Hello,

We build distribution and motor panels, and we need a three-pole moulded case circuit breaker for 80 A feeders, about 100,000 a year. It protects cables against overload and short circuit, and our installers switch it by hand.

The supply is 415 V, 50 Hz, with a fault level of 50 kA. IEC 60947-2 applies, with 8 kV impulse withstand. The overload setting must adjust from the front between 64 and 80 A; the breaker holds 1.05 times the setting and trips by 1.3 times. A short circuit must trip it at once, at 800 A within 20%. All phases open together, even if someone holds the handle at ON. The handle shows on, off and tripped, and must never rest at OFF over welded contacts. Closing should take no more than 60 N. We expect 10,000 operations, and a finger must be able to test the trip from the front.

It screws to a flat plate with four M4 cap screws (7 mm heads) on 107 x 30 mm. Cables of 25 or 35 mm2 arrive at both ends with DIN 46235 lugs for M8 bolts, at 30 mm pitch. Please stay within 155 mm long, 100 mm wide and 120 mm from plate to handle tip, and under 1.7 kg. The front passes through a door opening 84 mm long and 92 mm wide, whose inner face is 82 mm from the plate.

Our panels are closed, without fans, at up to 40 °C, so losses must stay below 25 W at 80 A. Fault gases must not come out at the front. We also want room for two add-on units, each 55 x 14 x 25 mm deep, which can be fitted without opening the live parts.

Our own works does moulding, presswork, machining and assembly. Local firms supply castings, forgings, extrusions, powder parts, springs, heat treatment, plating and standard hardware.

Regards,
Panel purchasing

The designer's answer:

## What a 30 mm pitch leaves for each phase

Three phases at 30 mm make a 90 mm body. Each pole gets its own closed casing, 22 mm wide, which leaves 8 mm between casings for the mechanism's steel. The depth stacks up as a 3 mm floor, 43 mm of pole, then the mechanism, with the front at 86 mm and the handle tip at 108.6 mm.

Three cases set the sizes: 80 A continuously in a hot panel, a 50 kA fault, and the moment before closing, when the main springs load the latch most.

| Choice | Taken | Alternative | Why it loses |
|---|---|---|---|
| Breaks per pole | Two, on a turning arm; 8.2 mm each | One hinged arm | The same 16.3 mm in 30° needs a 31.5 mm tip radius, and a braid that flexes 10,000 times |
| Place of mechanism | Over the centre pole | Beside the poles | Its 31 mm frame makes the body 121 mm wide; the limit is 100 |
| Number of mechanisms | One | One per pole | Four more side plates add 145 g. The 45 g then left does not cover two more levers and sets of frame pins, about 65 g |
| Sensing | Bimetal and magnet | Electronics | They must draw their power from the feeder, for a dial that spans only 20% |

## Breaking the arc twice

A copper arm turns in a moulded rotor. Two springs press its tips home: 23.3 N each on a 5.6 mm lever, shared by two tips at 18 mm, gives about 7 N a tip. The arm floats 0.35 mm either way on its pin, so both tips bear alike.

The straps fold back beside the arm, so their current opposes the arm's and throws it open by up to 20° before the mechanism moves. That gives 5.4 mm at each break. Each arc then meets six notched steel plates at 2.8 mm pitch, between fibre cheeks. Gas leaves through fibre screens: above the line bolts at one end, under the load terminals at the other.

Away from their holes, the straps have 27.4 mm2 (2.9 A/mm2). The arm narrows to 16.4 mm2 between its spring notches and its pin slot (4.9 A/mm2).

## Driving three sealed rotors

A steel shaft through all the poles would pass the live arms. Instead, 3 mm dowels join neighbouring rotors off-centre. They end in blind holes, with at least 1.5 mm of moulding between steel and arm.

Two pairs of links form a toggle from a latched cradle to the dowels at the centre rotor. Each main spring has 1.9 mm wire, 8.7 mm mean diameter and 9 coils: 79,300 x 1.9^4 / (8 x 8.7^3 x 9) = 21.8 N/mm. Just before closing, each is stretched 6.7 mm, so the pair pulls 292 N. This acts 6.6 mm from the handle's pivot: 292 x 6.6 / 56 = 34 N at the grip, before friction.

At ON, the upper links stop on two kickers, 1.9 mm short of dead centre. When the cradle flies up, the links are levered round the kickers and the toggle folds, whatever the handle does. Isolation links ride on the dowels; if a contact welds, they stay in the way of the lever's toes and keep the handle from OFF.

## Holding 292 N with a fingertip release

The cradle's nose carries up to 167 N. The latch reduces this: 167 x 4.2 / 15.7 = 45 N at the pawl. The pawl overlaps the latch by 0.8 mm at the height of its own pivot, so this force barely turns it. A shared trip bar tips the pawl, and the test button does so at about 1.7 mm of its 2.8 mm stroke.

## Telling 64 A from 80 A, and both from 800 A

A manganin heater in each pole warms a bimetal. The heater's weakest section, through both rivet holes in its neck, is 13.4 mm2 (6.0 A/mm2); it is meant to run hot. The bimetal bows 0.021 mm/K at its screw, so 90 K gives 1.9 mm.

The dial's eccentric slides the trip bar 3 mm. The bar's ramps, at 0.22, change the gap by 0.66 mm, which covers 64 to 80 A. An O-ring holds the setting.

For short circuits, a steel yoke round the heater pulls an armature against 2.6 N x 7.5 mm = 19.5 N mm.

## Pieces and processes at 100,000 a year

| Pieces | Material | Process | What it asks |
|---|---|---|---|
| Base, middle cover, pole shells, rotors, trip housing | BMC, which does not melt near an arc | Compression moulding | 0.5° draft; slides for cross features; drive holes drilled in a jig |
| Accessory cover, button, window | Polycarbonate V0 | Injection moulding | Cavities that reach down to the barbs; a slide for the window's |
| Handle; dial and trip bar | PA6-GF30; PBT-GF30 | Injection moulding | Draft, cored grip |
| Straps, arms, load terminals; heaters | Copper ETP; manganin | Stamping, silver plating after brazing | Holes clear of bends |
| Contact tips | Silver-nickel | Pressing and sintering | Plain prisms |
| Bimetals | Bimetal strip | Blanking | Tapped collar |
| Arc plates, side plates, lower and isolation links, yokes, armatures | DC01 | Stamping, zinc | One gauge per piece |
| Cradle, latch, pawl, kickers, upper links, lever | 16MnCr5 | Stamping, case hardening, zinc | 0.1 mm play at pivots; sear faces of latch and pawl ground after plating |
| Frame and toggle pins; link and reset pins, lever studs | 16MnCr5; C10C | Cold heading | Soft tails for staking |
| Cheeks, screens | Vulcanised fibre | Punching | Wide webs |
| Sleeves, spacers; arm pins; nut plates | Brass tube; GRP rod; S235 bar | Sawing; nuts also drilled and tapped | Stock sections |
| Springs | Spring steel | Coiling | Closed ends or hooks |

Screws, washers, rivets, dowels, clinch nuts, spring pins, and the dial's O-ring and clip are bought.

## Building from the poles outward

1. Braze the tips, fill each rotor, lay the pole's parts in the back shell and rivet on the front one.
2. Build the mechanism between its side plates and rivet it to the centre pole.
3. Push the outer poles onto the dowels, then add the trip unit and its lap screws.
4. Lower this into the base and screw it from the back. Add the trip bar, then calibrate and seal the bimetal screws.
5. Fit the middle cover, button, accessory cover, window and terminal bolts.

## Check against the brief

- **Size: met.** 140 x 90.1 x 108.6 mm over the handle, within 155 x 100 x 120 mm.
- **Mass: met.** 1.51 kg, under 1.7 kg.
- **Plate and lugs: met.** 107 x 30 mm holes and M8 terminals at 30 mm. The 8 mm screw wells refuse wider pan heads.
- **Door: met.** The nose is 81.2 x 89.5 mm in an opening of 84 x 92 mm, and its step lies at 81.5 mm, 0.5 mm behind the door.
- **Add-ons: room met, live parts to be tested.** Each pocket is at least 62 x 16 x 28 mm, for units of 55 x 14 x 25 mm, and a separate light cover closes both. Taking it off also opens the mechanism's well, which leads to the centre pole's live lap joint. At its full width the well would leave 12 x 14 mm on each side of the test button, enough for a 12 mm test finger. The middle cover therefore roofs these two corners, 5.5 mm thick, and the ways left past the button's bridge are under 9 mm wide. A test finger must still show that the joint is out of reach from an open pocket. A dropped screw could still fall in, which stays open: the joint needs a shield, which isn't in the model yet, or the buyer must agree to fit add-ons only with the breaker at OFF, which cuts the joint off from the line.
- **IEC 60947-2, 50 kA and 8 kV: to be tested.** Breaking capacity is the largest risk, and silver-nickel tips may weld; if they do, the fixed ones must change to silver-graphite.
- **Gas away from the front: to be tested.** Both ports face the ends, but the line bays also open forward through the 10.4 mm holes over their bolts. If gas comes out there, these holes need plugs, which the model lacks.
- **Overload setting and limits: to be tested.** The dial is laid out for 64 to 80 A; the estimate is tripping at 1.1 to 1.2 times the setting. Nothing compensates the bimetals for the panel's temperature, and 10 K shifts this by roughly 6% at 80 A and 9% at 64 A, which can break the limits. The trip unit needs a compensating bimetal, which the model lacks, or the buyer must accept limits that hold at one stated panel temperature.
- **800 A within 20%: to be tested.** One pole should trip at 780 to 840 A, between 3% below and 5% above 800 A, but a rough sear could raise this to 1,000 A, outside the limit. There is no magnetic adjustment, and softer armature springs would not ease the sear, so the faces where latch and pawl meet are ground smooth after plating and run bare under their grease. First samples must trip below 960 A on one pole alone, also after 10,000 operations, and above 640 A on all three together.
- **Phases opening together, even with the handle held, and no OFF over a weld: to be tested.** With a weld, the handle should stop near 10°; OFF is at 16°.
- **Handle force: to be tested.** 34 N before friction, against 60 N.
- **Three handle positions: to be tested.** They lie at -18°, -4° and 16°, but only about 2 N holds the handle at TRIPPED. The friction at its pivots must be worked out against this.
- **Finger test: to be tested.** The release falls within the button's stroke.
- **Losses: to be tested.** Estimated at 19 W, against 25 W.
- **10,000 operations: to be tested.** The latch faces are hardened and greased. At ON, the main springs pass the cradle's sleeves by only 0.2 mm. If the tolerances add up to more, the springs must become slimmer.

design.py (build123d, millimetres) builds the pieces and their assembly, and ends with product, the parts list, where each made piece names the folder of its shop programs. Its other words: bodies: what moves as one, the first standing still; joins: how the copies of a body hold; joints: a tree, each at 0 in the pose drawn; holds_by: the pair that keeps a setting, or hand, or load; loose: taken away before the rest moves; stops: copies that meet at the end of a range; loops: pins that close a linkage; followers: pushed along until they touch; springs: their two ends; order: each copy with the way it comes from, and how far; show: about six seconds of the product at work; stands: false if it is held, hung or bolted down; mounted: what a wall, door or bench holds; along: threaded on before the wire is fixed; window: a spring in windows of both bodies; pushed: stays until it is moved on; limbs: a latch, tab or flap that bends as part of its piece; yearly: how many are made in a year; spec: the ratings, loads, sizes and flows of such a product; turn: leaves its place by turning; tools: tool points with their payload. Part 1 of 2:

FILE: design.py
"""Three-pole moulded case circuit breaker, 80 A, thermal-magnetic, standing tripped. The line end is at -x."""
import math

from build123d import *


V = Vector  # a point of the side view, (x, z)
PLAN, SIDE, END = Plane.XY, Plane.XZ, Plane.YZ
BOTH = (-1, 1)
DRAFT = 0.5
SLOPE = math.tan(math.radians(DRAFT))
THIN, SHEET, THICK = 1.21, 1.52, 2.28  # stock gauges

# Case
LENGTH, WIDTH, HEIGHT, PITCH = 140, 90, 86, 30
POLES, GAPS = (-PITCH, 0, PITCH), (-PITCH / 2, PITCH / 2)
SEAM, SEAM_HIGH, TONGUE, SHOULDER, STEP = 52.5, 57, 43.5, 77.5, 81.5
RAISED, CHANNEL, CHANNEL_DEPTH = (-9.2, 54.6), (-38.2, -20.2), 1.6
BEVEL_X, BEVEL_Z, STEP_X, NOSE_X, BLOCK_X = 62, 75.7, 55, 40.5, 27
NOTCH_X, NOTCH_Y = 49.2, (19.3, 23)
KEYHOLE_X, KEYHOLE_D, KEYHOLE_W, CORNER_Y = 66.3, 3.6, 1.8, 42.8
MOUNT_X, MOUNT_D, MOUNT_WELL, MOUNT_SEAT = 53.5, 4.5, 8, 62  # M4 socket or cheese head screws (7 across) on 107 x 30
ACCESS_D, PILOT_D = 10.4, 2.5
SHIELD_HOLES = [(a * 60, b * 41.5) for a in BOTH for b in BOTH] + [(51.5, s * 25) for s in BOTH]
LID_SCREWS, LID_SEAT, SPIGOT_D, SPIGOT_H = [(-50.5, s * PITCH) for s in BOTH], 79, 5.8, 0.8
CASE_SCREW_X, CASE_SEAT = (-45, 60), 72
FLOOR, CEILING, ROOM_X, ROOM_Y, BAY, HEADROOM = 3, 74.8, 48.6, 41.7, 20, 0.4  # the cover lands on the seam alone
WELL_Y, SKIRT_ROOF, BRIDGE_Z, CATCH_Y, CATCH_Z = 20, 75, 74.5, (7, 11), 68  # mechanism well, button bridge, snap legs
LID_WALL, SLOT_X, SLOT_Y, BARB_Z = 2, (-32.5, 3.8), 7.4, CATCH_Z - 0.2
ARCH_X, ARCH_Z, CREST = (-38.5, 22), 90, 93.5
BUTTON_X, BUTTON_Y, STEM_X, BUTTON_STROKE, BUTTON_TRIP, BRIDGE_Y = (15.1, 19.1), 7, 23, 2.8, 1.7, 6
DIAL, DIAL_D, DIAL_SEAT, DIAL_ROOF, THROW = (33.5, -19.5), 7.8, 83, 78.5, 1.5
RING_Z, RING_GROOVE, CLIP_Z, LUG_H = 80, (3.6, 1.3), DIAL_ROOF - 0.95, 1.4  # friction ring, clip and stop lug of the dial
WINDOW_X, WINDOW_Y, WINDOW_Z = 38.7, 37.5, 84.8
PLUGS, PLUG_Z = [(29.2, 34.4, 31.6, 35.4), (28.8, 37.4, -37.3, -34.5)], 76.3  # pockets for the window's legs

# Terminals: M8 bolts for cable lugs
TERMINAL_X, TERMINAL_Z, TERMINAL_HOLE, PAD_W, PAD_X = 61.5, 22, 8.4, 15, (52.7, 69.3)
WASHER_T, LOCK_WASHER_T, PALM_REACH, PALM_H = 1.6, 2, 13, 6  # a DIN 46235 lug for 25 or 35 mm2 reaches 10 past its hole
NUT_X, NUT_W, NUT_H, PAD_UNDER = (53, 68), 19, 6, TERMINAL_Z - THICK  # the nut plates bear on the bays' walls
NUT_Z = PAD_UNDER - NUT_H

# Pole cassette, about the rotor's axis
AXLE, SHELL_X, SHELL_Y, SHELL_Z, CHAMBER_Y = V(-13.5, 24.5), 34.5, 11, 21.5, 8.6
FRAME_RIVETS, SHELL_RIVETS, RIVET_SINK = (V(-22, 17.5), V(22, -17.5)), (V(4, 17.5), V(-4, -17.5)), 1
LIP_T, LIP_H, COLLAR_D, PORT_TOP, PORT_Y, NOZZLE_L, NOZZLE_Y = 1.7, 4, 6, 18, 7.4, 3, 9
ROTOR_D, ROTOR_Y, JOURNAL_D, BOSS_D, CRANK, CRANK_ON, DRIVE_D, DRIVE_L, DRIVE_DEPTH = 26.2, 8.3, 7, 6.2, 9.6, 9, 3, 20, 7
DRILL_POINT = 0.9  # counts in the depth of the drive holes, whose floors insulate the phases from each other
OPENING, WIPE = 30, 7  # degrees; the play of the pivots takes up about 3 of the wipe
BLOW_OPEN = 27  # a fault current throws the arm so far back in its rotor
SWING = OPENING + WIPE
CONTACT_X, TIP_T, ARM_X, ARM_Z, ARM_T = 18, 1.5, 21, 5, 3.42
SPRING_X, SPRING_Z, WELL_X = 6, (2.2, 10), 8.5
ARM_PIN_L, ARM_PIN_Y = 25.4, 28.5  # the pins are captive between the side plates and the case
STRAP_W, STRAP_R, STRAP_FACE, STRAP_END, FOLD_X, RETURN_Z = 12, 2, ARM_Z + TIP_T, 27, 11.3, 16.3
LEG_Z, RISER_X, PAD_Z = STRAP_FACE + THICK / 2, SHELL_X + 1.35, TERMINAL_Z - AXLE.Y - THICK / 2
LINE_PATH = [(-STRAP_END, -LEG_Z), (-FOLD_X, -LEG_Z), (-FOLD_X, -RETURN_Z), (-RISER_X, -RETURN_Z), (-RISER_X, PAD_Z), (-PAD_X[1] - AXLE.X, PAD_Z)]
LOAD_PATH = [(STRAP_END, LEG_Z), (FOLD_X, LEG_Z), (FOLD_X, RETURN_Z), (45.5, RETURN_Z)]
CHUTE_X, CHUTE_TOP, SCREEN_X, PLATE_Y, FIBRE, TAB_W, TAB_HEAD = -21.7, 13, -29.2, 6.7, 1, 4, (4.8, 0.6)
PLATE_LEVELS = [-3.7 + 2.8 * n for n in range(6)]

# Mechanism; angles run clockwise seen from -y
LEVER, CRADLE, LATCH, PAWL, STOP, HANGER, GUIDE = V(-14, 49), V(-28.2, 51), V(8.2, 50.5), V(11, 66.2), V(-35.5, 50), V(-19.5, 70.5), V(0, 33.8)
ON, SNAP, TRIPPED, OFF, RESET = -18, -12, -4, 16, 18.5
LATCHED, COCKED, LATCH_OUT, PAWL_OUT = 17.5, 19.5, 6.7, 7.8
UPPER_LINK, LOWER_LINK, LINK_W, ANCHOR, HOOK_X, RESET_PIN = 20.3, 24.5, 7, 32, -7, V(-17.8, 17.7)
KICKER_R, KICKER_RISE, ISOLATOR_L, ISOLATOR_W, LEVER_TOE = 3.6, 9.4, 20.5, 7.6, V(19.4, -1.5)
NOSE_R, NOSE_ANGLE, NOSE_BITE, NOSE_RELIEF, SEAR_X, SEAR_BITE = 32.2, 9, 1, 0.6, 4, 0.8  # latch faces and pivots run greased
LATCH_SEAT, PAWL_SEAT, NIB_W, NIB_L = V(8, 58.5), V(17, 58.5), 2.3, 1.8
PIN_D, TAIL_D, PLAY, STAKE_D, STAKE_H, HEAD_D, HEAD_H, SLEEVE_D = 4, 3, 0.1, 4.5, 0.6, 6.5, 1.2, 5
FRAME_Y, LEVER_Y, UPPER_Y, LOWER_Y, SPRING_Y, GROOVE_D, GROOVE_W = 14, 15.7, 1.25, 11.2, 8.5, 3.4, 1.8
FRAME_TOP, STUD_L = 70.3, LEVER_Y - FRAME_Y + 0.2
LEVER_X, LEVER_R, SKIRT_R, SKIRT_T, SKIRT_END, GRIP_W, GRIP_TOP = (-10.5, 4.5), 2.3, 40.5, 1.6, 44.4, 14, 59.6
HANDLE_SCREWS = [(0.6, s * 5) for s in BOTH]
LEVER_PATH = [(s * (LEVER_Y + SHEET / 2), z) for s, z in ((-1, -5), (-1, ANCHOR + SHEET / 2), (1, ANCHOR + SHEET / 2), (1, -5))]

# Trip unit
TRIP_X, HEATER_X, HEATER_T, HEATER_R, NECK_W = AXLE.X + SHELL_X + 0.1, 34, 1.9, 1.6, 10.4
LAP_X, LAP_Z, LAP_HOLE, LAP_WASHER, CLINCH_D = 26, AXLE.Y + RETURN_Z + THICK / 2, 4.5, 1, 5.4  # M4 screw in a clinch nut
FOOT_X, FOOT_Z, FOOT_SCREW_X, DUCT_Z, DUCT_W = (37.8, 45.7), PAD_UNDER - HEATER_T, 42, 14, 15.3  # the heater's foot lies under the terminal
HEATER_PATH = [(TRIP_X + 0.2, LAP_Z + HEATER_T / 2), (HEATER_X + HEATER_T / 2, LAP_Z + HEATER_T / 2),
               (HEATER_X + HEATER_T / 2, FOOT_Z + HEATER_T / 2), (FOOT_X[1], FOOT_Z + HEATER_T / 2)]
TRIP_RIVETS, SMALL_D = [(s * 2.1, 26.2 + s * 1.4) for s in BOTH], 2
BIMETAL_X, ADJUSTER, ADJUSTER_D, ADJUSTER_L, ADJUSTER_COLLAR = HEATER_X + HEATER_T, V(43, 62.4), 2.5, 8, 0.8
YOKE_T, YOKE_Y, YOKE_Z, YOKE_R, POLE_Z = 1.9, 7.15, (18.5, 39), 1, TERMINAL_Z + 0.5
HINGE, EAR_Y, CLAPPER_X, TONGUE_Z, PULL_IN = V(39, 44), 5.2, 43.5, 59, 10.5
YOKE_PATH = [(44, -YOKE_Y), (HEATER_X - YOKE_T / 2, -YOKE_Y), (HEATER_X - YOKE_T / 2, YOKE_Y), (44, YOKE_Y)]
ARMATURE_PATH = [(36, -EAR_Y), (CLAPPER_X + SHEET / 2, -EAR_Y), (CLAPPER_X + SHEET / 2, EAR_Y), (36, EAR_Y)]
REST_X, WALL_X, NICHE_X, SEAT_X, BIAS_Z = CLAPPER_X + SHEET, 45.8, (47.6, 50.4), 51.2, 51.5
BAR, BAR_D, BAR_TURN, PADDLE_X, PADDLE_L, TOE_X, TOE_Z, RAMP = V(41.7, 72), 5, 9, (45.4, 47.4), 16.2, (22.2, 24.2), 66.3, 0.22
FINGER_T, BAR_SEAT, SHELF_Z = 2.5, (28, 19.5), 57.5

# Screws from the back hold the cassettes and the trip housing in the base
SHELL_SCREW, HOUSING_SCREWS, FOOT_BOSS, BACK_SCREW = (12, 6.5), [(36, y) for y in GAPS], (8, 3), (2.9, 13)
BACK_SCREWS = [(AXLE.X + SHELL_SCREW[0], y + SHELL_SCREW[1]) for y in POLES] + HOUSING_SCREWS

# Springs: wire, outside, active coils, free length (inside the hooks, if it pulls)
COILS = {"Main spring": (1.9, 10.6, 9, 28.1), "Contact spring": (0.7, 4.6, 4.5, 9.7), "Latch spring": (0.3, 3.8, 5, 12.5),
         "Armature spring": (0.35, 3.5, 8, 10.5), "Bar spring": (0.3, 3.5, 10, 14.5), "Button spring": (0.4, 4.2, 5, 9.5)}


def turned(point, angle, about=V(0, 0)):
    return about + (point - about).rotate(Axis.Z, -angle)


def lean(foot, head):
    return math.degrees(math.atan2(head.X - foot.X, head.Y - foot.Y))


def drive_pins(angle):
    """Their places with the rotors turned so far from ON."""
    return [AXLE + turned(V(s * CRANK, 0), CRANK_ON + angle) for s in BOTH]


def knee(hanger, crank):
    """Where the links meet; they fold toward the load end."""
    span = crank - hanger
    angle = math.acos((UPPER_LINK**2 + span.length**2 - LOWER_LINK**2) / (2 * UPPER_LINK * span.length))
    return hanger + turned(span.normalized() * UPPER_LINK, -math.degrees(angle))


def on_nose(radius, angle=NOSE_ANGLE):
    return CRADLE + turned(V(radius, 0), -angle)


HANGER_OUT = turned(HANGER, -LATCHED, CRADLE)
DRIVE_PINS = drive_pins(SWING)
CRANKS = [turned(pin - AXLE, -OPENING) for pin in DRIVE_PINS]
KNEE, KNEE_ON = knee(HANGER_OUT, DRIVE_PINS[0]), knee(HANGER, drive_pins(0)[0])
HOOK = LEVER + turned(V(HOOK_X, ANCHOR + SHEET), TRIPPED)
SPRING_ENDS = {"Main spring": (KNEE - (HOOK - KNEE).normalized() * GROOVE_D / 2, HOOK),
               "Contact spring": tuple(AXLE + turned(V(-SPRING_X, z), OPENING) for z in SPRING_Z),
               "Latch spring": (turned(LATCH_SEAT, LATCH_OUT, LATCH), turned(PAWL_SEAT, PAWL_OUT, PAWL)),
               "Armature spring": (V(REST_X, BIAS_Z), V(SEAT_X, BIAS_Z)),
               "Bar spring": (V(BAR_SEAT[0], SHELF_Z), V(BAR_SEAT[0], BAR.Y - FINGER_T)),
               "Button spring": (V(STEM_X, BRIDGE_Z), V(STEM_X, HEIGHT - 2 * LID_WALL))}


# Sketches and features that the pieces share

def outline(*corners):
    """A face from corners: a point, (x, y), (x, y, radius) or (point, radius)."""
    corners = [(c.X, c.Y) if isinstance(c, V) else (c[0].X, c[0].Y, c[1]) if isinstance(c[0], V) else c for c in corners]
    with BuildSketch() as face:
        Polygon(*[c[:2] for c in corners], align=None)
        for x, y, radius in (c for c in corners if len(c) == 3 and c[2]):
            fillet(face.vertices().sort_by_distance((x, y, 0))[0], radius)
    return face.sketch


def mirrored(*corners):
    """An outline that is symmetric about y = 0, from its upper half."""
    return outline(*corners, *[(x, -y, *radius) for x, y, *radius in reversed(corners) if y])


def rect(x0, x1, y0, y1, radius=0):
    return outline((x0, y0, radius), (x1, y0, radius), (x1, y1, radius), (x0, y1, radius))


def band(x0, x1, y, width, radius=0):
    return rect(x0, x1, y - width / 2, y + width / 2, radius)


def discs(d, *centres):
    with BuildSketch() as face:
        with Locations(*centres or [(0, 0)]):
            Circle(d / 2)
    return face.sketch


def hexagon(flats, centre=(0, 0)):
    with BuildSketch() as face:
        with Locations(centre):
            RegularPolygon(flats / 2, 6, major_radius=False, rotation=30)
    return face.sketch


def prism(sketch, start, end, plane=PLAN, draft=DRAFT):
    """The sketch drawn out along the plane's normal; it narrows from start to end."""
    solids = [Solid.extrude(face, (0, 0, abs(end - start))) for face in sketch.faces()]
    if draft:
        solids = [s.draft(s.faces().sort_by(Axis.Z)[1:-1], PLAN, draft) for s in solids]
    return [plane.offset(start) * (s if end > start else s.mirror(PLAN)) for s in solids]


def pad(*sizes, mode=Mode.ADD, **options):
    add(prism(*sizes, **options), mode=mode)


def pocket(*sizes, **options):
    pad(*sizes, mode=Mode.SUBTRACT, **options)


def slab(sketch, thickness=2 * LENGTH, plane=SIDE, mode=Mode.ADD):
    pad(sketch, -thickness / 2, thickness / 2, plane, 0, mode=mode)


def pierce(sketch, plane=SIDE):
    slab(sketch, plane=plane, mode=Mode.SUBTRACT)


def trim(sketch, plane=SIDE):
    slab(sketch, plane=plane, mode=Mode.INTERSECT)


def bent(path, thickness, radius):
    """The edge view of strip that is bent along a centre line."""
    with BuildSketch() as face:
        with BuildLine():
            FilletPolyline(*path, radius=radius + thickness / 2)
        trace(line_width=thickness)
    return face.sketch


def lathe(*profile):
    """Revolves (diameter, z) corners about z."""
    face = outline((0, profile[0][1]), *[(d / 2, *rest) for d, *rest in profile], (0, profile[-1][1]))
    revolve(SIDE * face, Axis.Z)


# Case

def half_width(z):
    return WIDTH / 2 - (z - SEAM) * SLOPE


def seam(beyond):
    """The side view of all that lies between the stepped seam and a level."""
    (a, b), (c, d) = CHANNEL, RAISED
    return outline((-LENGTH, SEAM), (a, SEAM), (a + 0.2, TONGUE), (b - 0.2, TONGUE), (b, SEAM), (c, SEAM), (c + 0.6, SEAM_HIGH),
                   (d - 0.6, SEAM_HIGH), (d, SEAM), (LENGTH, SEAM), (LENGTH, beyond), (-LENGTH, beyond))


def case_block(start, end):
    """One side of the seam, with the wire channels and the grooves for phase barriers."""
    grow, (a, b), side = abs(SEAM - start) * SLOPE, CHANNEL, WIDTH / 2
    shrink = abs(SEAM - end) * SLOPE
    pad(band(-LENGTH / 2 - grow, LENGTH / 2 + grow, 0, WIDTH + 2 * grow), start, end)
    for s in BOTH:
        bed = s * (side - CHANNEL_DEPTH - shrink)
        pocket(outline((a - 1.1, s * (side + 1)), (a + 2, bed, 1), (b - 2, bed, 1), (b + 1.1, s * (side + 1))), end, start)
        pocket(discs(KEYHOLE_D + 2 * shrink, *[(s * KEYHOLE_X, y) for y in (*GAPS, side - 1.2, 1.2 - side)]), end, start)
        for y in GAPS:
            pocket(band(s * KEYHOLE_X, s * 72, y, KEYHOLE_W + 2 * shrink), end, start)
        for t in BOTH:
            pocket(rect(s * (KEYHOLE_X - 0.8), s * 72, t * (CORNER_Y - shrink), t * (side + 2)), end, start)
    trim(seam(2 * end - SEAM))


def nut_seat(s, y):
    """The lip in front of a nut plate, and room for the bolt's end."""
    pad(band(s * (NUT_X[1] + 0.2), s * (PAD_X[1] + 0.15), y, 8), NUT_Z, NUT_Z + 2.5)
    pocket(discs(9, (s * TERMINAL_X, y)), NUT_Z, 8.8)


def nut_grooves():
    """What the side core forms: the grooves that hold the line terminals' nut plates down."""
    grooves = [rect(y + s * 7.3, y + s * BAY / 2, NUT_Z - 0.33, PAD_UNDER + 0.43) for y in POLES for s in BOTH]
    return [solid for face in grooves for solid in prism(face, -90, -PAD_X[0], END)]


def base_rooms():
    """What the punch forms: the room for the poles, and six terminal bays."""
    bays = [band(s * (ROOM_X - 2), s * 75, y, BAY) for s in BOTH for y in POLES]
    return [solid for face in (band(-ROOM_X, ROOM_X, 0, 2 * ROOM_Y), *bays) for solid in prism(face, SEAM_HIGH, FLOOR)]


def make_base():
    with BuildPart() as base:
        case_block(SEAM_HIGH, 0)
        add(base_rooms(), mode=Mode.SUBTRACT)
        for y in POLES:  # pedestals and ledges of the line terminals
            pad(band(-69.55, -PAD_X[0], y, BAY + 1), FLOOR, NUT_Z)
            for s in BOTH:
                pad(rect(-PAD_X[1], -NUT_X[0], y + s * (PAD_W / 2 + 0.25), y + s * (BAY / 2 + 0.5)), PAD_UNDER, TERMINAL_Z - 0.1)
            nut_seat(-1, y)
            pocket(band(-66.5, -55.5, y, 16, 2), 0, 6)
        add(nut_grooves(), mode=Mode.SUBTRACT)
        pad(discs(FOOT_BOSS[0], *HOUSING_SCREWS), FLOOR, FLOOR + FOOT_BOSS[1])
        with Locations([Location((x, y, 0), (180, 0, 0)) for x, y in BACK_SCREWS]):
            CounterSinkHole(1.7, 3.05, FLOOR + FOOT_BOSS[1], 90)
        for y in GAPS:  # posts that space the cassettes
            pad(band(-ROOM_X - 1, -41.2, y, 6.8 + 2 * SEAM * SLOPE, 1), FLOOR, SEAM)
            pad(band(15, 20.5, y, 7.7, 1), FLOOR, 16)
            pocket(discs(PILOT_D, *[(x, y) for x in CASE_SCREW_X]), SEAM, 41, draft=0)
            pocket(discs(6.5, (-MOUNT_X, y), (MOUNT_X, y)), 0, 36)
            pocket(discs(MOUNT_D + 0.4, (-MOUNT_X, y), (MOUNT_X, y)), 36, SEAM_HIGH)
    return base.part


def cover_rooms():
    """What the core forms: the mechanism well, the trip unit's room and six terminal bays."""
    # The well's far corners stay roofed, which keeps fingers off the centre pole's lap joint when the accessory cover is off
    well = mirrored((-41, WELL_Y + 0.3), (16, WELL_Y + 0.3), (16, CATCH_Y[1] + 0.7), (BLOCK_X + 0.3, CATCH_Y[1] + 0.7),
                    (BLOCK_X + 0.3, BRIDGE_Y), (20.3, BRIDGE_Y))
    rooms = prism(well, TONGUE, SHOULDER)
    rooms += prism(band(15, 24, 0, 2 * WELL_Y), TONGUE, BAR.Y) + prism(band(-51, -39, 0, 19.6), TONGUE, SKIRT_ROOF)
    rooms += prism(band(TRIP_X - 0.3, 35, 0, 2 * ROOM_Y), TONGUE, BAR.Y) + prism(band(BLOCK_X + 2.2, 48.2, 0, 2 * ROOM_Y), TONGUE, CEILING)
    for y in POLES:
        rooms += prism(band(-67.9, -54.3, y, BAY - 1), TONGUE, CEILING - 1) + prism(band(46, 67.9, y, BAY - 1), TONGUE, CEILING)
    for y0, y1 in ((-32.5, -15), (-11, 11), (15, 29)):
        rooms += prism(rect(BLOCK_X + 3, 46.5, y0, y1, 1), CEILING, DIAL_ROOF)
    for _, x, y0, y1 in PLUGS:  # the window's barbs catch under these roofs
        rooms += prism(rect(x - 0.3, 46.5, y0, y1), CEILING, DIAL_ROOF)
    return rooms + prism(rect(DIAL[0] - 5.2, DIAL[0] + 5.2, -32.3, DIAL[1] + 5.2, 4), BAR.Y, DIAL_ROOF)  # the clip's way in


def accessory_room(s):
    """A pocket, and the window through which a switch's feeler reaches the isolation link."""
    faces = rect(-45, 18.3, s * (WELL_Y + 2.5), s * 39, 2), rect(-4, 8, s * (WELL_Y - 1), s * (WELL_Y + 4))
    return [solid for face in faces for solid in prism(face, SHOULDER, AXLE.Y + SHELL_Z + 3)]


def step_notch(s):
    inner, outer = NOTCH_Y
    return mirrored((s * NOTCH_X, inner), (s * (2 * STEP_X - NOTCH_X), 2 * outer - inner))


def make_middle_cover():
    top, (a, b), (dial_x, dial_y) = AXLE.Y + SHELL_Z + HEADROOM, CHANNEL, DIAL
    with BuildPart() as cover:
        case_block(TONGUE, HEIGHT)
        far, low = LENGTH - BEVEL_X, 2 * BEVEL_Z - SHOULDER
        trim(outline((-far, 0), (-far, low), (-BEVEL_X, SHOULDER), (BLOCK_X, SHOULDER), (BLOCK_X + 0.1, HEIGHT), (NOSE_X - 1, HEIGHT), (NOSE_X, HEIGHT - 1),
                     (NOSE_X + 0.1, STEP), (STEP_X, STEP), (STEP_X + 0.1, SHOULDER), (BEVEL_X, SHOULDER), (far, low), (far, 0)))
        pocket(step_notch(1), STEP, SHOULDER)
        pocket(band(a - 1, b + 1, 0, 2 * ROOM_Y - 1), TONGUE, SEAM)
        for s in BOTH:  # accessory pockets, which lap the seam
            pad(rect(-47.8, TRIP_X, s * (WELL_Y - 0.5), s * (ROOM_Y - 0.2)), SEAM_HIGH, top)
            add(accessory_room(s), mode=Mode.SUBTRACT)
            pocket(discs(3.2, (STEM_X, s * PITCH)), SHOULDER, BAR.Y, draft=0)  # a release's plunger reaches the trip bar here
            pocket(rect(-42, 15.3, s * 30, s * 41.2, 1), SHOULDER, SEAM_HIGH + 3)
            pocket(outline((s * 40, 76.3), (s * 43.4, 76.3), (s * 46, 74.6), (s * 46, HEIGHT), (s * 40, HEIGHT)), a, b, END, 0)  # wire outlet
        for y in POLES:  # walls that shut the line bays
            pad(band(-54.1, AXLE.X - SHELL_X - NOZZLE_L - 0.2, y, BAY - 0.5), SEAM, AXLE.Y + PORT_TOP + 0.8)
        add(cover_rooms(), mode=Mode.SUBTRACT)
        pocket(band(-46.5, -39, 0, 19), SHOULDER, SKIRT_ROOF)  # room for the handle's skirt
        pocket(band(19, BLOCK_X, 0, 14), SHOULDER, BRIDGE_Z)
        for s in BOTH:
            pad(rect(BLOCK_X + 0.1, BLOCK_X + 2.4, s * CATCH_Y[0], s * CATCH_Y[1]), BAR.Y, CATCH_Z)
        # Holes in the front
        mounts = [(s * MOUNT_X, y) for s in BOTH for y in GAPS]
        screws = [(x, y) for x in CASE_SCREW_X for y in GAPS]
        pocket(discs(ACCESS_D, *[(s * TERMINAL_X, y) for s in BOTH for y in POLES]), SHOULDER, CEILING - 1)
        pocket(discs(MOUNT_WELL, *mounts), SHOULDER, MOUNT_SEAT)
        pocket(discs(MOUNT_D + 0.2, *mounts), MOUNT_SEAT, SEAM)
        pocket(discs(6.5, *screws), SHOULDER, CASE_SEAT)
        pocket(discs(3.7, *screws), CASE_SEAT, SEAM)
        pocket(discs(PILOT_D, *LID_SCREWS), SHOULDER, SHOULDER - 9.5, draft=0)
        pocket(discs(SPIGOT_D + 0.3, *LID_SCREWS), SHOULDER, SHOULDER - SPIGOT_H)
        pocket(discs(3.2, (STEM_X, 0)), BRIDGE_Z, BAR.Y, draft=0)
        pocket(discs(PILOT_D, *SHIELD_HOLES[:4]), SHOULDER, SHOULDER - 1.5)
        pocket(discs(PILOT_D, *SHIELD_HOLES[4:]), STEP, STEP - 5)
        # Recess of the dial window, with nail notches, ticks and the dial's stops
        pocket(band(BLOCK_X - 1, WINDOW_X, 0, 2 * WINDOW_Y), HEIGHT, WINDOW_Z)
        for y, width in ((0, 8.5), (33.5, 3)):
            pocket(band(WINDOW_X - 1, WINDOW_X + 0.7, y, width), HEIGHT, WINDOW_Z)
        for plug in PLUGS:
            pocket(rect(*plug), WINDOW_Z, PLUG_Z)
        pocket(discs(DIAL_D + 0.3, DIAL), WINDOW_Z, DIAL_SEAT)
        pocket(discs(5.2, DIAL), DIAL_SEAT, DIAL_ROOF, draft=0)
        pocket(discs(DIAL_D + 0.1, DIAL) & band(dial_x - 5, dial_x + 0.7, dial_y, 10), DIAL_SEAT, DIAL_SEAT - LUG_H - 0.2, draft=0)
        for tick in (band(dial_x - 0.3, dial_x + 0.3, dial_y, 11), band(dial_x - 5.5, dial_x, dial_y, 0.6)):
            pocket(tick, WINDOW_Z, WINDOW_Z - 0.3)
    return cover.part


def lid_plan(inset, x1):
    inner, outer = NOTCH_Y
    side = half_width(SHOULDER) - max(inset, LID_WALL * bool(inset))
    return mirrored((inset - NOTCH_X, inner + inset / 2), (inset - STEP_X, outer + inset / 2), (inset - STEP_X, side), (x1, side))


def lid_rooms():
    """What the core forms under the accessory cover."""
    roof, side = HEIGHT - LID_WALL, half_width(SHOULDER) - LID_WALL
    rooms = prism(lid_plan(LID_WALL, BLOCK_X - 1.4), SHOULDER, STEP - 2.8)
    rooms += prism(band(LID_WALL - NOSE_X, BLOCK_X - 1.4, 0, 2 * side - 1), SHOULDER, roof)
    rooms += prism(band(LEVER.X - 10, LEVER.X + 10, 0, 2 * LEVER_Y + 2), roof, roof + 0.5)  # headroom of the lever
    x0, x1 = ARCH_X[0] + LID_WALL, ARCH_X[1] - LID_WALL
    rooms += prism(mirrored((x0, 11.3), (x1, 11.3), (x1, 8.7), (SLOT_X[1] - 1, 8.7)), roof, ARCH_Z - LID_WALL)
    rooms += prism(mirrored((-31, 11.1), (7.5, 11.1), (7.5, 8.9), (SLOT_X[1] - 1.2, 8.9)), ARCH_Z - LID_WALL, ARCH_Z - 0.4)
    rooms += prism(band(CHANNEL[0] + 5, CHANNEL[1] - 5, 0, 2 * side + 2.2), SHOULDER, SHOULDER + 2.5)  # knock-outs for accessory leads
    return rooms + prism(band(7, 13.5, 0, 19), roof, HEIGHT + 0.8)


def skirt_room():
    return prism(discs(2 * SKIRT_R + 0.8, LEVER), -9.4, 9.4, SIDE, 0)


def make_accessory_cover():
    end, roof, (x0, x1) = BLOCK_X - 0.2, HEIGHT - LID_WALL, ARCH_X
    with BuildPart() as arch:
        slab(outline((x0 - 0.3, HEIGHT), (x0, ARCH_Z), (-24, CREST, 20), (-3.5, CREST, 30), (14, ARCH_Z), (x1, ARCH_Z), (x1 + 0.3, HEIGHT)))
        trim(outline((-13.7, HEIGHT), (-13, ARCH_Z + 0.1), (-9, CREST + 0.1), (9, CREST + 0.1), (13, ARCH_Z + 0.1), (13.7, HEIGHT)), END)
        slab(outline((0, HEIGHT + 0.1), (12, ARCH_Z + 0.4), (12, CREST), (0, CREST)), 2 * SLOT_Y, mode=Mode.SUBTRACT)  # finger scoop
    with BuildPart() as lid:
        pad(lid_plan(0, end), SHOULDER, HEIGHT)
        pierce(outline((-LENGTH / 2, STEP), (-NOSE_X - 0.1, STEP), (-NOSE_X, HEIGHT - 1), (1 - NOSE_X, HEIGHT), (-LENGTH / 2, HEIGHT)))
        add(arch.part)
        pocket(lid_plan(1.2, -NOSE_X - 0.6), STEP, STEP - 0.8)
        for s in BOTH:
            for x, y in ((-52, 22), (-49.6, 20.3)):  # ribs in the sunk panel
                pad(rect(x - 0.5, x + 0.5, s * y, s * 43), STEP - 0.8, STEP - 0.3)
            finger_bevel = rect(-30, 15.7, s * (half_width(HEIGHT) - 1.8), s * 50)
            pocket(finger_bevel, HEIGHT, HEIGHT - 2.5, draft=45)
        add(lid_rooms(), mode=Mode.SUBTRACT)
        for a, b in ((SLOT_X[0] - 1.5, SLOT_X[0] + 1), (BUTTON_X[0] - 1.7, x1 - 1)):  # lip, and the button's collar
            pad(band(a, b, 0, 17.8), ARCH_Z - LID_WALL, roof)
        add(skirt_room(), mode=Mode.SUBTRACT)
        pocket(band(*SLOT_X, 0, 2 * SLOT_Y), CREST, roof)
        pocket(band(BUTTON_X[0] - 0.25, BUTTON_X[1] + 0.25, 0, 2 * BUTTON_Y + 0.5), ARCH_Z, roof)
        pad(discs(8.6, *LID_SCREWS), STEP - 2.8, SHOULDER)
        pad(discs(SPIGOT_D, *LID_SCREWS), SHOULDER, SHOULDER - SPIGOT_H)  # locating spigots
        pocket(discs(6.6, *LID_SCREWS), STEP, LID_SEAT)
        pierce(discs(3.4, *LID_SCREWS), PLAN)
        for s in BOTH:  # snap legs
            y0, y1 = (s * y for y in CATCH_Y)
            pad(rect(end - 1.2, end - 0.1, y0, y1), SHOULDER, CATCH_Z - 2.5)
            pad(outline((end - 0.6, SHOULDER), (end, SHOULDER), (end + 0.1, BARB_Z), (end + 1, BARB_Z), (end + 1, BARB_Z - 0.5),
                        (end - 0.2, CATCH_Z - 2.5), (end - 0.6, CATCH_Z - 2.5)), -y0, -y1, SIDE, 0)
    return lid.part


def make_handle():
    seat, under, (x0, x1) = ANCHOR + SHEET, SKIRT_R - SKIRT_T, LEVER_X
    taper = prism(outline((-2.8, seat), (-1, GRIP_TOP), (1, GRIP_TOP), (2.8, seat)), -GRIP_W, GRIP_W, SIDE, 0)[0]  # the grip is cored from below
    with BuildPart() as grip:
        slab(outline((-4.4, under), (-2.95, GRIP_TOP, 1.2), (0, GRIP_TOP - 0.4, 6), (2.95, GRIP_TOP, 1.2), (4.4, under)))
        trim(outline((-GRIP_W / 2 - 0.1, under), (0.3 - GRIP_W / 2, GRIP_TOP, 1), (GRIP_W / 2 - 0.3, GRIP_TOP, 1), (GRIP_W / 2 + 0.1, under)), END)
    with BuildPart() as handle:
        slab(discs(2 * SKIRT_R) - discs(2 * under), 18)
        pad(band(x0 - 1.6, x1 + 1.6, 0, GRIP_W + 0.6), under + 0.3, ANCHOR + 0.1)  # saddle
        trim(discs(2 * SKIRT_R) & outline((-29.2, 26.6), (20, 26.6), *[turned(V(0, r), SKIRT_END) for r in (under - 1, 2 * SKIRT_R)], (-29.2, GRIP_TOP)))
        add(grip.part)
        pocket(band(x0 - 0.15, x1 + 0.15, 0, 2 * GRIP_W), ANCHOR, seat, draft=0)
        add(prism(band(-3, 3, 0, 6), seat, GRIP_TOP - 2.5)[0] & taper, mode=Mode.SUBTRACT)
        pocket(band(x0 + 1, -4.2, 0, 11), seat, under - 1.2)
        pocket(discs(1.7, *HANDLE_SCREWS), seat, seat + 7.2, draft=0)
    return handle.part


def button_slots():
    """What the cavity forms between the button's flange and its snap legs, down to the barbs."""
    slots = [rect(STEM_X - 1.7, BLOCK_X, s * (BRIDGE_Y - 1.3), s * (BRIDGE_Y + 0.55)) for s in BOTH]
    return [solid for face in slots for solid in prism(face, HEIGHT - LID_WALL, BAR.Y - 0.4)]


def make_test_button():
    roof, out = HEIGHT - LID_WALL, BRIDGE_Y + 1.7
    leg = [(out, roof - LID_WALL), (out - 0.2, BAR.Y - 2.6), (BRIDGE_Y + 0.7, BAR.Y - 2.6), (BRIDGE_Y - 0.45, BAR.Y - 0.4), (BRIDGE_Y, roof - LID_WALL)]
    with BuildPart() as button:
        pad(band(*BUTTON_X, 0, 2 * BUTTON_Y, 0.4), roof - LID_WALL, ARCH_Z + 0.2)
        pad(band(BUTTON_X[1] - 1, STEM_X + 2.3, 0, 2 * out), roof - LID_WALL, roof)  # flange and stem
        pocket(band(BUTTON_X[0] + 1.3, BUTTON_X[1] - 1.3, 0, 2 * BUTTON_Y - 3), roof - LID_WALL, ARCH_Z - 2)
        pad(discs(3, (STEM_X, 0)), roof - LID_WALL, BAR.Y + 0.1)
        for s in BOTH:  # stop legs, and snap legs that keep the button captive on the cover's bridge
            pad(band(STEM_X - 1.5, STEM_X + 1.5, s * 3.6, 1.4), roof - LID_WALL, BRIDGE_Z + BUTTON_STROKE)
            pad(outline(*[(s * y, z) for y, z in leg]), STEM_X - 1.5, STEM_X + 1.5, END, 0)
        add(button_slots(), mode=Mode.SUBTRACT)
    return button.part


def make_dial():
    with BuildPart() as dial:
        lathe((5, BAR.Y + 2), (5, DIAL_SEAT), (DIAL_D, DIAL_SEAT), (DIAL_D, WINDOW_Z - 0.2))
        for z, (d, width) in ((RING_Z, RING_GROOVE), (CLIP_Z + 0.35, (4, 0.8))):
            pocket(discs(DIAL_D) - discs(d), z - width / 2, z + width / 2, draft=0)
        pad(rect(-0.7, 0.7, 2, 3.75), DIAL_SEAT, DIAL_SEAT - LUG_H, draft=0)  # stop lug and pointed eccentric
        pad(discs(1.9, (0, THROW)), BAR.Y + 2, BAR.Y - 3.5, draft=0)
        pad(discs(1.9, (0, THROW)), BAR.Y - 3.5, BAR.Y - 4.7, draft=25)
        for slot in (rect(-0.45, 0.45, -2.4, 3.1), band(-2.4, 2.4, 0, 0.9)):
            pocket(slot, WINDOW_Z, WINDOW_Z - 1)
    return dial.part


def make_dial_window():
    foot = PLUG_Z + 0.3
    with BuildPart() as window:
        pad(band(BLOCK_X + 0.2, WINDOW_X - 0.15, 0, 2 * WINDOW_Y - 0.3, 0.4), WINDOW_Z, HEIGHT)
        x0, x1, y0, y1 = PLUGS[0]
        pocket(rect(x0 + 1.4, x1 - 1.4, y0 + 1.1, y1 - 1.1), HEIGHT, WINDOW_Z)  # a plug seal in this eye blocks the barbed leg
        for x0, x1, y0, y1 in PLUGS:  # at each end a plain leg backs a barbed one, which lets go when pried
            pad(rect(x0 + 0.05, x0 + 1.3, y0 + 0.15, y1 - 0.15), WINDOW_Z, DIAL_ROOF + 2)
            pad(outline((x1 - 0.1, WINDOW_Z), (x1 - 0.1, DIAL_ROOF), (x1 + 0.45, DIAL_ROOF - 0.45), (x1 - 0.3, foot), (x1 - 1.05, foot),
                        (x1 - 1.2, WINDOW_Z)), -y0 - 0.15, 0.15 - y1, SIDE, 0)
    return window.part


# Pole cassettes

def shell_pockets():
    """What the punch forms: the rotor's chamber, and for each break a strap slot, a way for the arm, a chute pocket and an exhaust."""
    half, deep, wall = THICK / 2 + 0.1, STRAP_W / 2 + 0.1, 2.2 - SHELL_X
    strap_slot = outline((-STRAP_END - 0.2, half - LEG_Z), (half - FOLD_X, half - LEG_Z), (half - FOLD_X, -RETURN_Z - half, STRAP_R + THICK),
                         (-RISER_X, -RETURN_Z - half), (-RISER_X, 5 - RETURN_Z), (wall, half - RETURN_Z), (-FOLD_X - half, half - RETURN_Z, STRAP_R),
                         (-FOLD_X - half, -LEG_Z - half, STRAP_R), (-STRAP_END - 0.2, -LEG_Z - half))
    arm_way = rect(-17, -2, -STRAP_FACE, CHUTE_TOP)
    chute = rect(SCREEN_X - 0.7, CHUTE_X + 6.4, -STRAP_FACE, CHUTE_TOP)
    mouth = -SHELL_X - NOZZLE_L - 1  # at the line end the jet passes over the bolt's head
    exhaust = outline((SCREEN_X, -4), (SCREEN_X, PORT_TOP, 3), (mouth, PORT_TOP), (mouth, CHUTE_TOP), (wall, CHUTE_TOP, 1), (wall, -4))
    rooms = prism(discs(ROTOR_D + 0.8), 0, -CHAMBER_Y, SIDE)
    for angle in (0, 180):
        for face, depth in ((strap_slot, deep), (arm_way, 2.8), (chute, CHAMBER_Y), (exhaust, PORT_Y)):
            rooms += prism(face.rotate(Axis.Z, angle), 0, -depth, SIDE)
    return rooms


def shell_lips(play=0):
    """Lips along the joint and collars round the rivets: they pilot the halves and lengthen every creepage path to 8."""
    face = discs(COLLAR_D + 2 * play, *FRAME_RIVETS, *SHELL_RIVETS)
    face += [rect(1.7 - SHELL_X - play, SHELL_X - 1.7 + play, s * (SHELL_Z - LIP_T - play), s * (SHELL_Z + LIP_T * bool(play))) for s in BOTH]
    return prism(face, 0, LIP_H + play, SIDE)


def shell_half():
    """The journal's bearing is small, so that it takes little of the drive; the cranks pass through slots."""
    with BuildPart() as shell:
        pad(outline((-SHELL_X, -SHELL_Z, 1), (SHELL_X, -SHELL_Z), (SHELL_X, SHELL_Z, 1), (-SHELL_X, SHELL_Z)), 0, -SHELL_Y, SIDE)
        pad(rect(SHELL_X - 1, SHELL_X + NOZZLE_L, -SHELL_Z, DUCT_Z - AXLE.Y - 0.2), 0, -NOZZLE_Y, SIDE)  # nozzle into the trip housing's duct
        pad(rect(-SHELL_X - NOZZLE_L, 1 - SHELL_X, PORT_TOP + 0.5, SHELL_Z), 0, 0.4 - BAY / 2, SIDE)  # hood over the line port, which meets the cover's wall
        add(shell_pockets(), mode=Mode.SUBTRACT)
        pierce(discs(JOURNAL_D + 0.2))
        for pin in drive_pins(-4):
            pierce(arc_slot(V(0, 0), pin - AXLE, SWING + 7, BOSS_D + 0.2))
        pocket(discs(9.6, *FRAME_RIVETS, *SHELL_RIVETS), -SHELL_Y, RIVET_SINK - SHELL_Y, SIDE)  # room for the rivet set
    return shell.part


def rivet_holes(start, end):
    return prism(discs(TAIL_D + 0.45, *FRAME_RIVETS, *SHELL_RIVETS), start, end, SIDE)


def shell_pilot():
    return prism(discs(PILOT_D - 0.1, SHELL_SCREW), -2 * SHELL_Z, BACK_SCREW[1] + 1 - AXLE.Y, draft=0)


def make_back_shell():
    with BuildPart() as shell:
        add([shell_half(), *shell_lips()])
        add(rivet_holes(-SHELL_Y, LIP_H) + shell_pilot(), mode=Mode.SUBTRACT)
    return shell.part


def make_front_shell():
    with BuildPart() as shell:
        add(shell_half().mirror(SIDE))
        add(shell_lips(PLAY) + rivet_holes(SHELL_Y, LIP_H), mode=Mode.SUBTRACT)
    return shell.part


def rotor_window(s):
    """What one mould half forms: a spring's well down to its seat and pip, and the arm's way down to its stop."""
    rim, grow = ROTOR_D / 2 + 1, (ROTOR_D / 2 + 1) * SLOPE + 0.01
    well = prism(band(-s * grow, s * (WELL_X + grow), 0, 5.4), s * rim, -s * SPRING_Z[1])[0]
    well -= prism(discs(2.9, (s * SPRING_X, 0)), -s * SPRING_Z[1], s * (1 - SPRING_Z[1]), draft=25)
    ways = [prism(band(s * (grow - WELL_X), -s * rim, 0, width), s * rim, s * z)[0] for width, z in ((5.2, 1), (4.2, -ARM_Z))]
    return [well, *ways]


def rotor_holes(s, bore=DRIVE_D + PLAY):
    """One face's blind holes for the drive pins, which are drilled to size in a jig, and half the hole for the arm pin."""
    end, face = SHELL_Y - DRIVE_DEPTH, discs(bore, *CRANKS)
    cranks = prism(face, s * SHELL_Y, s * (end + DRILL_POINT), SIDE, 0) + prism(face, s * (end + DRILL_POINT), s * (end + 0.15), SIDE, 59)
    return cranks + prism(discs(DRIVE_D + 0.25), s * SHELL_Y, 0, SIDE, 0)


def make_rotor(bore=DRIVE_D + PLAY):
    with BuildPart() as rotor:
        slab(discs(ROTOR_D), 2 * ROTOR_Y)
        slab(discs(JOURNAL_D) + discs(BOSS_D, *CRANKS), 2 * SHELL_Y)
        for s in BOTH:
            add(rotor_window(s) + rotor_holes(s, bore), mode=Mode.SUBTRACT)
    return rotor.part


def make_moving_arm():
    """Each spring slides down a ramp into its notch. Blown open, the arm stops with its humps on the rotor's rim."""
    near, far, seat = 2.5 - SPRING_X, -2.6 - SPRING_X, SPRING_Z[0]
    half = [(near + 0.5, ARM_Z, 0.8), (near, seat), (-SPRING_X, seat), (far, seat - 0.7, 0.8), (-11.6, ARM_Z, 0.8), (-13.5, ARM_Z, 3), (-ARM_X, 2, 2),
            (-ARM_X, TIP_T - ARM_Z), (-14.5, TIP_T - ARM_Z, 1), (-12.5, -ARM_Z, 1)]
    with BuildPart() as arm:
        slab(outline(*half, *[(-x, -z, *radius) for x, z, *radius in half]), ARM_T)
        with BuildSketch(SIDE):  # the arm floats on its pin, so that both tips bear alike
            SlotOverall(DRIVE_D + 0.7, DRIVE_D + 0.2, rotation=90)
        extrude(amount=ARM_T, both=True, mode=Mode.SUBTRACT)
    return arm.part


def make_arm_pin():
    with BuildPart() as pin:
        Cylinder(DRIVE_D / 2, ARM_PIN_L)
    return pin.part


def make_moving_tip():
    with BuildPart() as tip:
        Box(2 * (ARM_X - CONTACT_X), 3.4, TIP_T)
        fillet(tip.edges().filter_by(Axis.Z), 0.5)
    return tip.part


def make_fixed_tip():
    with BuildPart() as tip:
        Box(7, 5, TIP_T)
        fillet(tip.edges().filter_by(Axis.Z), 0.5)
    return tip.part


def strap_plan(shoulder, end, other_end):
    """A strap that widens to its terminal pad."""
    flare = shoulder + math.copysign(1.5, end - shoulder)
    return mirrored((other_end, STRAP_W / 2), (shoulder, STRAP_W / 2), (flare, PAD_W / 2), (end, PAD_W / 2, 2))


def make_line_strap():
    with BuildPart() as strap:
        slab(bent(LINE_PATH, THICK, STRAP_R))
        trim(strap_plan(-PAD_X[0] - 0.3 - AXLE.X, LINE_PATH[-1][0], 0), PLAN)
        pierce(discs(TERMINAL_HOLE, (-TERMINAL_X - AXLE.X, 0)), PLAN)  # for an M8 cable lug
    return strap.part


def make_load_strap():
    with BuildPart() as strap:
        slab(bent(LOAD_PATH, THICK, STRAP_R), STRAP_W)
        pierce(discs(CLINCH_D, (LAP_X - AXLE.X, 0)), PLAN)
    return strap.part


def make_arc_plate(staked=True):
    head_w, head_h = TAB_HEAD if staked else (TAB_W, math.prod(TAB_HEAD) / TAB_W)
    out = PLATE_Y + FIBRE
    with BuildPart() as plate:
        slab(mirrored((-2.8, 0, 1), (0.2, 3, 1), (5.9, 3, 0.6), (5.9, PLATE_Y, 0.6), (-5.9, PLATE_Y, 0.6)), THIN, PLAN)
        for s in BOTH:
            slab(rect(-TAB_W / 2, TAB_W / 2, s * PLATE_Y, s * out), THIN, PLAN)
            slab(rect(-head_w / 2, head_w / 2, s * out, s * (out + head_h)), THIN, PLAN)
    return plate.part


def make_chute_cheek():
    with BuildPart() as cheek:
        slab(rect(-6.9, 6.2, 0.15 - STRAP_FACE, CHUTE_TOP - 0.15, 0.5), FIBRE)
        for z in PLATE_LEVELS:
            pierce(band(-TAB_W / 2 - 0.05, TAB_W / 2 + 0.05, z, THIN + 0.1))
    return cheek.part


def make_vent_screen():
    with BuildPart() as screen:
        slab(rect(0.2 - CHAMBER_Y, CHAMBER_Y - 0.2, 0.15 - STRAP_FACE, CHUTE_TOP - 0.15, 0.5), FIBRE, END)
        pierce(discs(3.5, *[(s * 3.4, z) for s in BOTH for z in (-0.5, 7)]), END)
    return screen.part


# Mechanism

def arc_slot(centre, start, angle, d):
    """A curved slot whose ends stop a pin of diameter d."""
    inset = math.degrees(0.2 / start.length)
    with BuildSketch() as slot:
        with BuildLine(mode=Mode.PRIVATE) as way:
            ThreePointArc(*[centre + turned(start, a) for a in (inset, angle / 2, angle - inset)])
        SlotArc(way.edge(), d + 0.4)
    return slot.sketch


def make_side_plate():
    with BuildPart() as plate:
        slab(outline((-40.4, 37.3, 3), (-28, 33, 3), (-28, 11, 5), (0, FLOOR + 0.15, 3), (13.1, FLOOR + 0.15, 3), (13.1, 52, 3),
                     (15.2, 60, 3), (15.2, FRAME_TOP, 4), (-3, FRAME_TOP, 3), (-14, 77, 3), (-27, 77, 5), (-40.4, 65, 5)), SHEET)
        pierce(discs(TAIL_D + PLAY, LEVER, GUIDE, CRADLE, LATCH, PAWL, STOP, *[AXLE + p for p in FRAME_RIVETS]))
        pierce(arc_slot(LEVER, turned(RESET_PIN, ON), RESET - ON, PIN_D))
        for pin in drive_pins(-3):
            pierce(arc_slot(AXLE, pin - AXLE, SWING + 3, DRIVE_D))
    return plate.part


def make_handle_lever():
    """Its ears carry the reset pin, and its toes meet the isolation links."""
    (x, z, _), (toe_x, toe_z, _), (x0, x1) = RESET_PIN, LEVER_TOE, LEVER_X
    with BuildPart() as lever:
        slab(bent(LEVER_PATH, SHEET, LEVER_R), plane=END)
        trim(outline((-4.6, -4.6, 4), (4, -4.6, 4), (14, toe_z, 3), (toe_x, toe_z, 0.8), (toe_x, toe_z + 3.5, 2), (x1, 5.5, 3), (x1, SKIRT_R), (x0, SKIRT_R),
                     (x0, z + 7, 2), (x - 3.8, z + 3.2, 3.8), (x - 3.8, z - 3.2, 3), (-4.6, 9, 3)))
        pierce(discs(PIN_D + PLAY))
        pierce(discs(TAIL_D + PLAY, RESET_PIN))
        pocket(discs(PIN_D + PLAY, RESET_PIN), 0, -WIDTH, SIDE, 0)
        for s in BOTH:  # each spring's hook lies over the web between a notch and a slot
            for t in BOTH:
                pocket(band(HOOK_X + s * 1.5, HOOK_X + s * 5.1, t * SPRING_Y, 2.1, 1), ANCHOR, SKIRT_R, draft=0)
        pocket(discs(2.3, *HANDLE_SCREWS), ANCHOR, SKIRT_R, draft=0)
    return lever.part


def make_cradle():
    high, low = LEVER + turned(RESET_PIN, OFF), turned(LEVER + turned(RESET_PIN, TRIPPED), LATCHED, CRADLE)
    along = (high - low).normalized()
    horn = high + turned(along, 90) * PIN_D / 2  # the reset pin bears on this edge
    tail = turned(STOP, LATCHED, CRADLE) + V(-1.6, PIN_D / 2)
    x, z, top = CRADLE.X, CRADLE.Y, HANGER.Y + 4.5
    horn_foot, horn_top = (horn + along * (level - horn.Y) / along.Y for level in (tail.Y + 7, top))
    with BuildPart() as cradle:
        slab(outline((horn_foot, 3), (horn_top, 4), (HANGER.X + 3.5, top, 4), (on_nose(NOSE_R - 3, 22), 3), (on_nose(NOSE_R - 3.5), 1.2), on_nose(NOSE_R + 3),
                     on_nose(NOSE_R + 3, 1), (on_nose(NOSE_R - 7, 1), 2), (x + 22.3, z + 8.3, 3), (x + 4.4, z + 4.6, 1.5), (x + 4.4, z - 4.4, 4.2),
                     (x - 4.4, z - 4.4, 4.2), (x - 4.4, tail.Y, 1.2), (tail, 1), (tail + V(0, 2.5), 1)), THICK)
        trim(discs(2 * NOSE_R, CRADLE))
        pierce(discs(PIN_D + PLAY, CRADLE, HANGER))
    return cradle.part


def nib(seat, way):
    return band(seat.X - way, seat.X + way * NIB_L, seat.Y, NIB_W, 0.7)


def make_latch():
    """The cradle's rim rides on its front edge, and the lifted pawl on its head."""
    sear = V(SEAR_X, PAWL.Y + SEAR_BITE / 2)
    with BuildPart() as latch:
        slab(outline((on_nose(NOSE_R - NOSE_BITE), 0.2), (on_nose(NOSE_R + NOSE_RELIEF), 0.2), LATCH - V(3.4, 0), LATCH + V(3, 1.5),
                     (LATCH_SEAT - V(0, 2.6), 0.8), (LATCH_SEAT + V(0, 2.4), 0.5), (sear - V(0, 4), 1), (sear, 0.1), (turned(sear, -16, LATCH), 0.8)), SHEET)
        slab(discs(7.2, LATCH), SHEET)
        slab(nib(LATCH_SEAT, 1), SHEET)
        pierce(discs(PIN_D + PLAY, LATCH))
    return latch.part

def make_pawl():
    """Its tail and leg leave room for a key in the centre pole's calibration screw."""
    tip, arm, low, high = V(SEAR_X, PAWL.Y - SEAR_BITE / 2), PAWL_SEAT.X, TOE_Z - 2.9, TOE_Z - 0.3
    with BuildPart() as pawl:
        slab(outline((tip, 0.1), tip + turned(V(5, 0), -14), (PAWL.X, low), (arm, low, 0.7), (arm, 56, 0.5), (arm + 2.6, 56, 1), (arm + 2.6, low, 0.8),
                     (TOE_X[1], low, 0.8), (TOE_X[1], high, 0.5), (arm, high, 2), PAWL + V(1, 2.8), (tip + V(0, 2.8), 0.8)), SHEET)
        slab(discs(7.2, PAWL), SHEET)
        slab(nib(PAWL_SEAT, -1), SHEET)
        pierce(discs(PIN_D + PLAY, PAWL))
    return pawl.part


def make_kicker():
    """At ON the upper links stop on its nose; on a trip they are levered round it, which folds the toggle."""
    nose = KNEE_ON + turned(V(-LINK_W / 2 - KICKER_R, KICKER_RISE), lean(KNEE_ON, HANGER))
    with BuildPart() as kicker:
        with BuildSketch(SIDE):
            add(outline(STOP, CRADLE, nose))
            offset(amount=KICKER_R)
        extrude(amount=SHEET / 2, both=True)
        pierce(discs(PIN_D + PLAY, STOP, CRADLE))
    return kicker.part


def oblong(start, end, width):
    with BuildSketch() as face:
        with Locations((0, (start + end) / 2)):
            SlotCenterToCenter(end - start, width, rotation=90)
    return face.sketch


def link(length, foot_d, head_d):
    with BuildPart() as bar:
        slab(oblong(0, length, LINK_W), THIN)
        pierce(discs(foot_d + PLAY))
        pierce(discs(head_d + PLAY, (0, length)))
    return bar.part


def make_upper_link():
    return link(UPPER_LINK, PIN_D, TAIL_D)


def make_lower_link():
    return link(LOWER_LINK, DRIVE_D, TAIL_D)


def make_isolation_link():
    """It rides on a drive pin. While a contact is welded shut it stays up, and stops the lever well short of OFF."""
    with BuildPart() as bar:
        slab(oblong(0, ISOLATOR_L, ISOLATOR_W), SHEET)
        pierce(discs(DRIVE_D + PLAY))
        pierce(oblong(*[(GUIDE - drive_pins(angle)[1]).length for angle in (-3, SWING + 3)], PIN_D + 2 * PLAY))
    return bar.part


def tail(shoulder, sheet, staked):
    """The end of a pin, from its shoulder through a sheet: staked, or as headed."""
    out = shoulder + sheet
    end = [(TAIL_D, out), (STAKE_D, out), (STAKE_D, out + STAKE_H)] if staked else [(TAIL_D, out + STAKE_H * (STAKE_D / TAIL_D) ** 2)]
    return [(PIN_D, shoulder), (TAIL_D, shoulder), *end]


def shoulder_pin(half, sheet, staked):
    end = tail(half, sheet, staked)
    with BuildPart() as pin:
        lathe(*[(d, -z) for d, z in reversed(end)], *end)
    return pin.part


def headed_pin(length, staked):
    with BuildPart() as pin:
        lathe((HEAD_D, -HEAD_H), (HEAD_D, 0), (PIN_D, 0), *tail(length, SHEET, staked))
    return pin.part


def make_frame_pin(staked=True):
    return shoulder_pin(FRAME_Y, SHEET, staked)


def make_link_pin(staked=True):
    return shoulder_pin(UPPER_Y, THIN, staked)


def make_toggle_pin(staked=True):
    with BuildPart() as pin:
        add(shoulder_pin(LOWER_Y, THIN, staked))
        for s in BOTH:  # grooves for the spring hooks
            pocket(discs(2 * PIN_D) - discs(GROOVE_D), s * SPRING_Y - GROOVE_W / 2, s * SPRING_Y + GROOVE_W / 2, draft=0)
    return pin.part


def make_lever_stud(staked=True):
    return headed_pin(STUD_L, staked)


def make_reset_pin(staked=True):
    return headed_pin(2 * LEVER_Y + SHEET, staked)


def tube(outside, bore, length):
    with BuildPart() as ring:
        pad(discs(outside) - discs(bore), 0, length, draft=0)
    return ring.part


def make_cradle_sleeve():
    return tube(SLEEVE_D, PIN_D + 0.2, FRAME_Y - UPPER_Y - SHEET)


def make_latch_sleeve():
    return tube(SLEEVE_D, PIN_D + 0.2, FRAME_Y - SHEET / 2 - PLAY)


def make_frame_spacer():
    return tube(SLEEVE_D, TAIL_D + 0.2, FRAME_Y - SHELL_Y + RIVET_SINK)


def make_spring(name):  # the envelope of the coils and of any hooks
    (wire, outside, _, _), (a, b) = COILS[name], SPRING_ENDS[name]
    return tube(outside, outside - 2 * wire, (b - a).length)
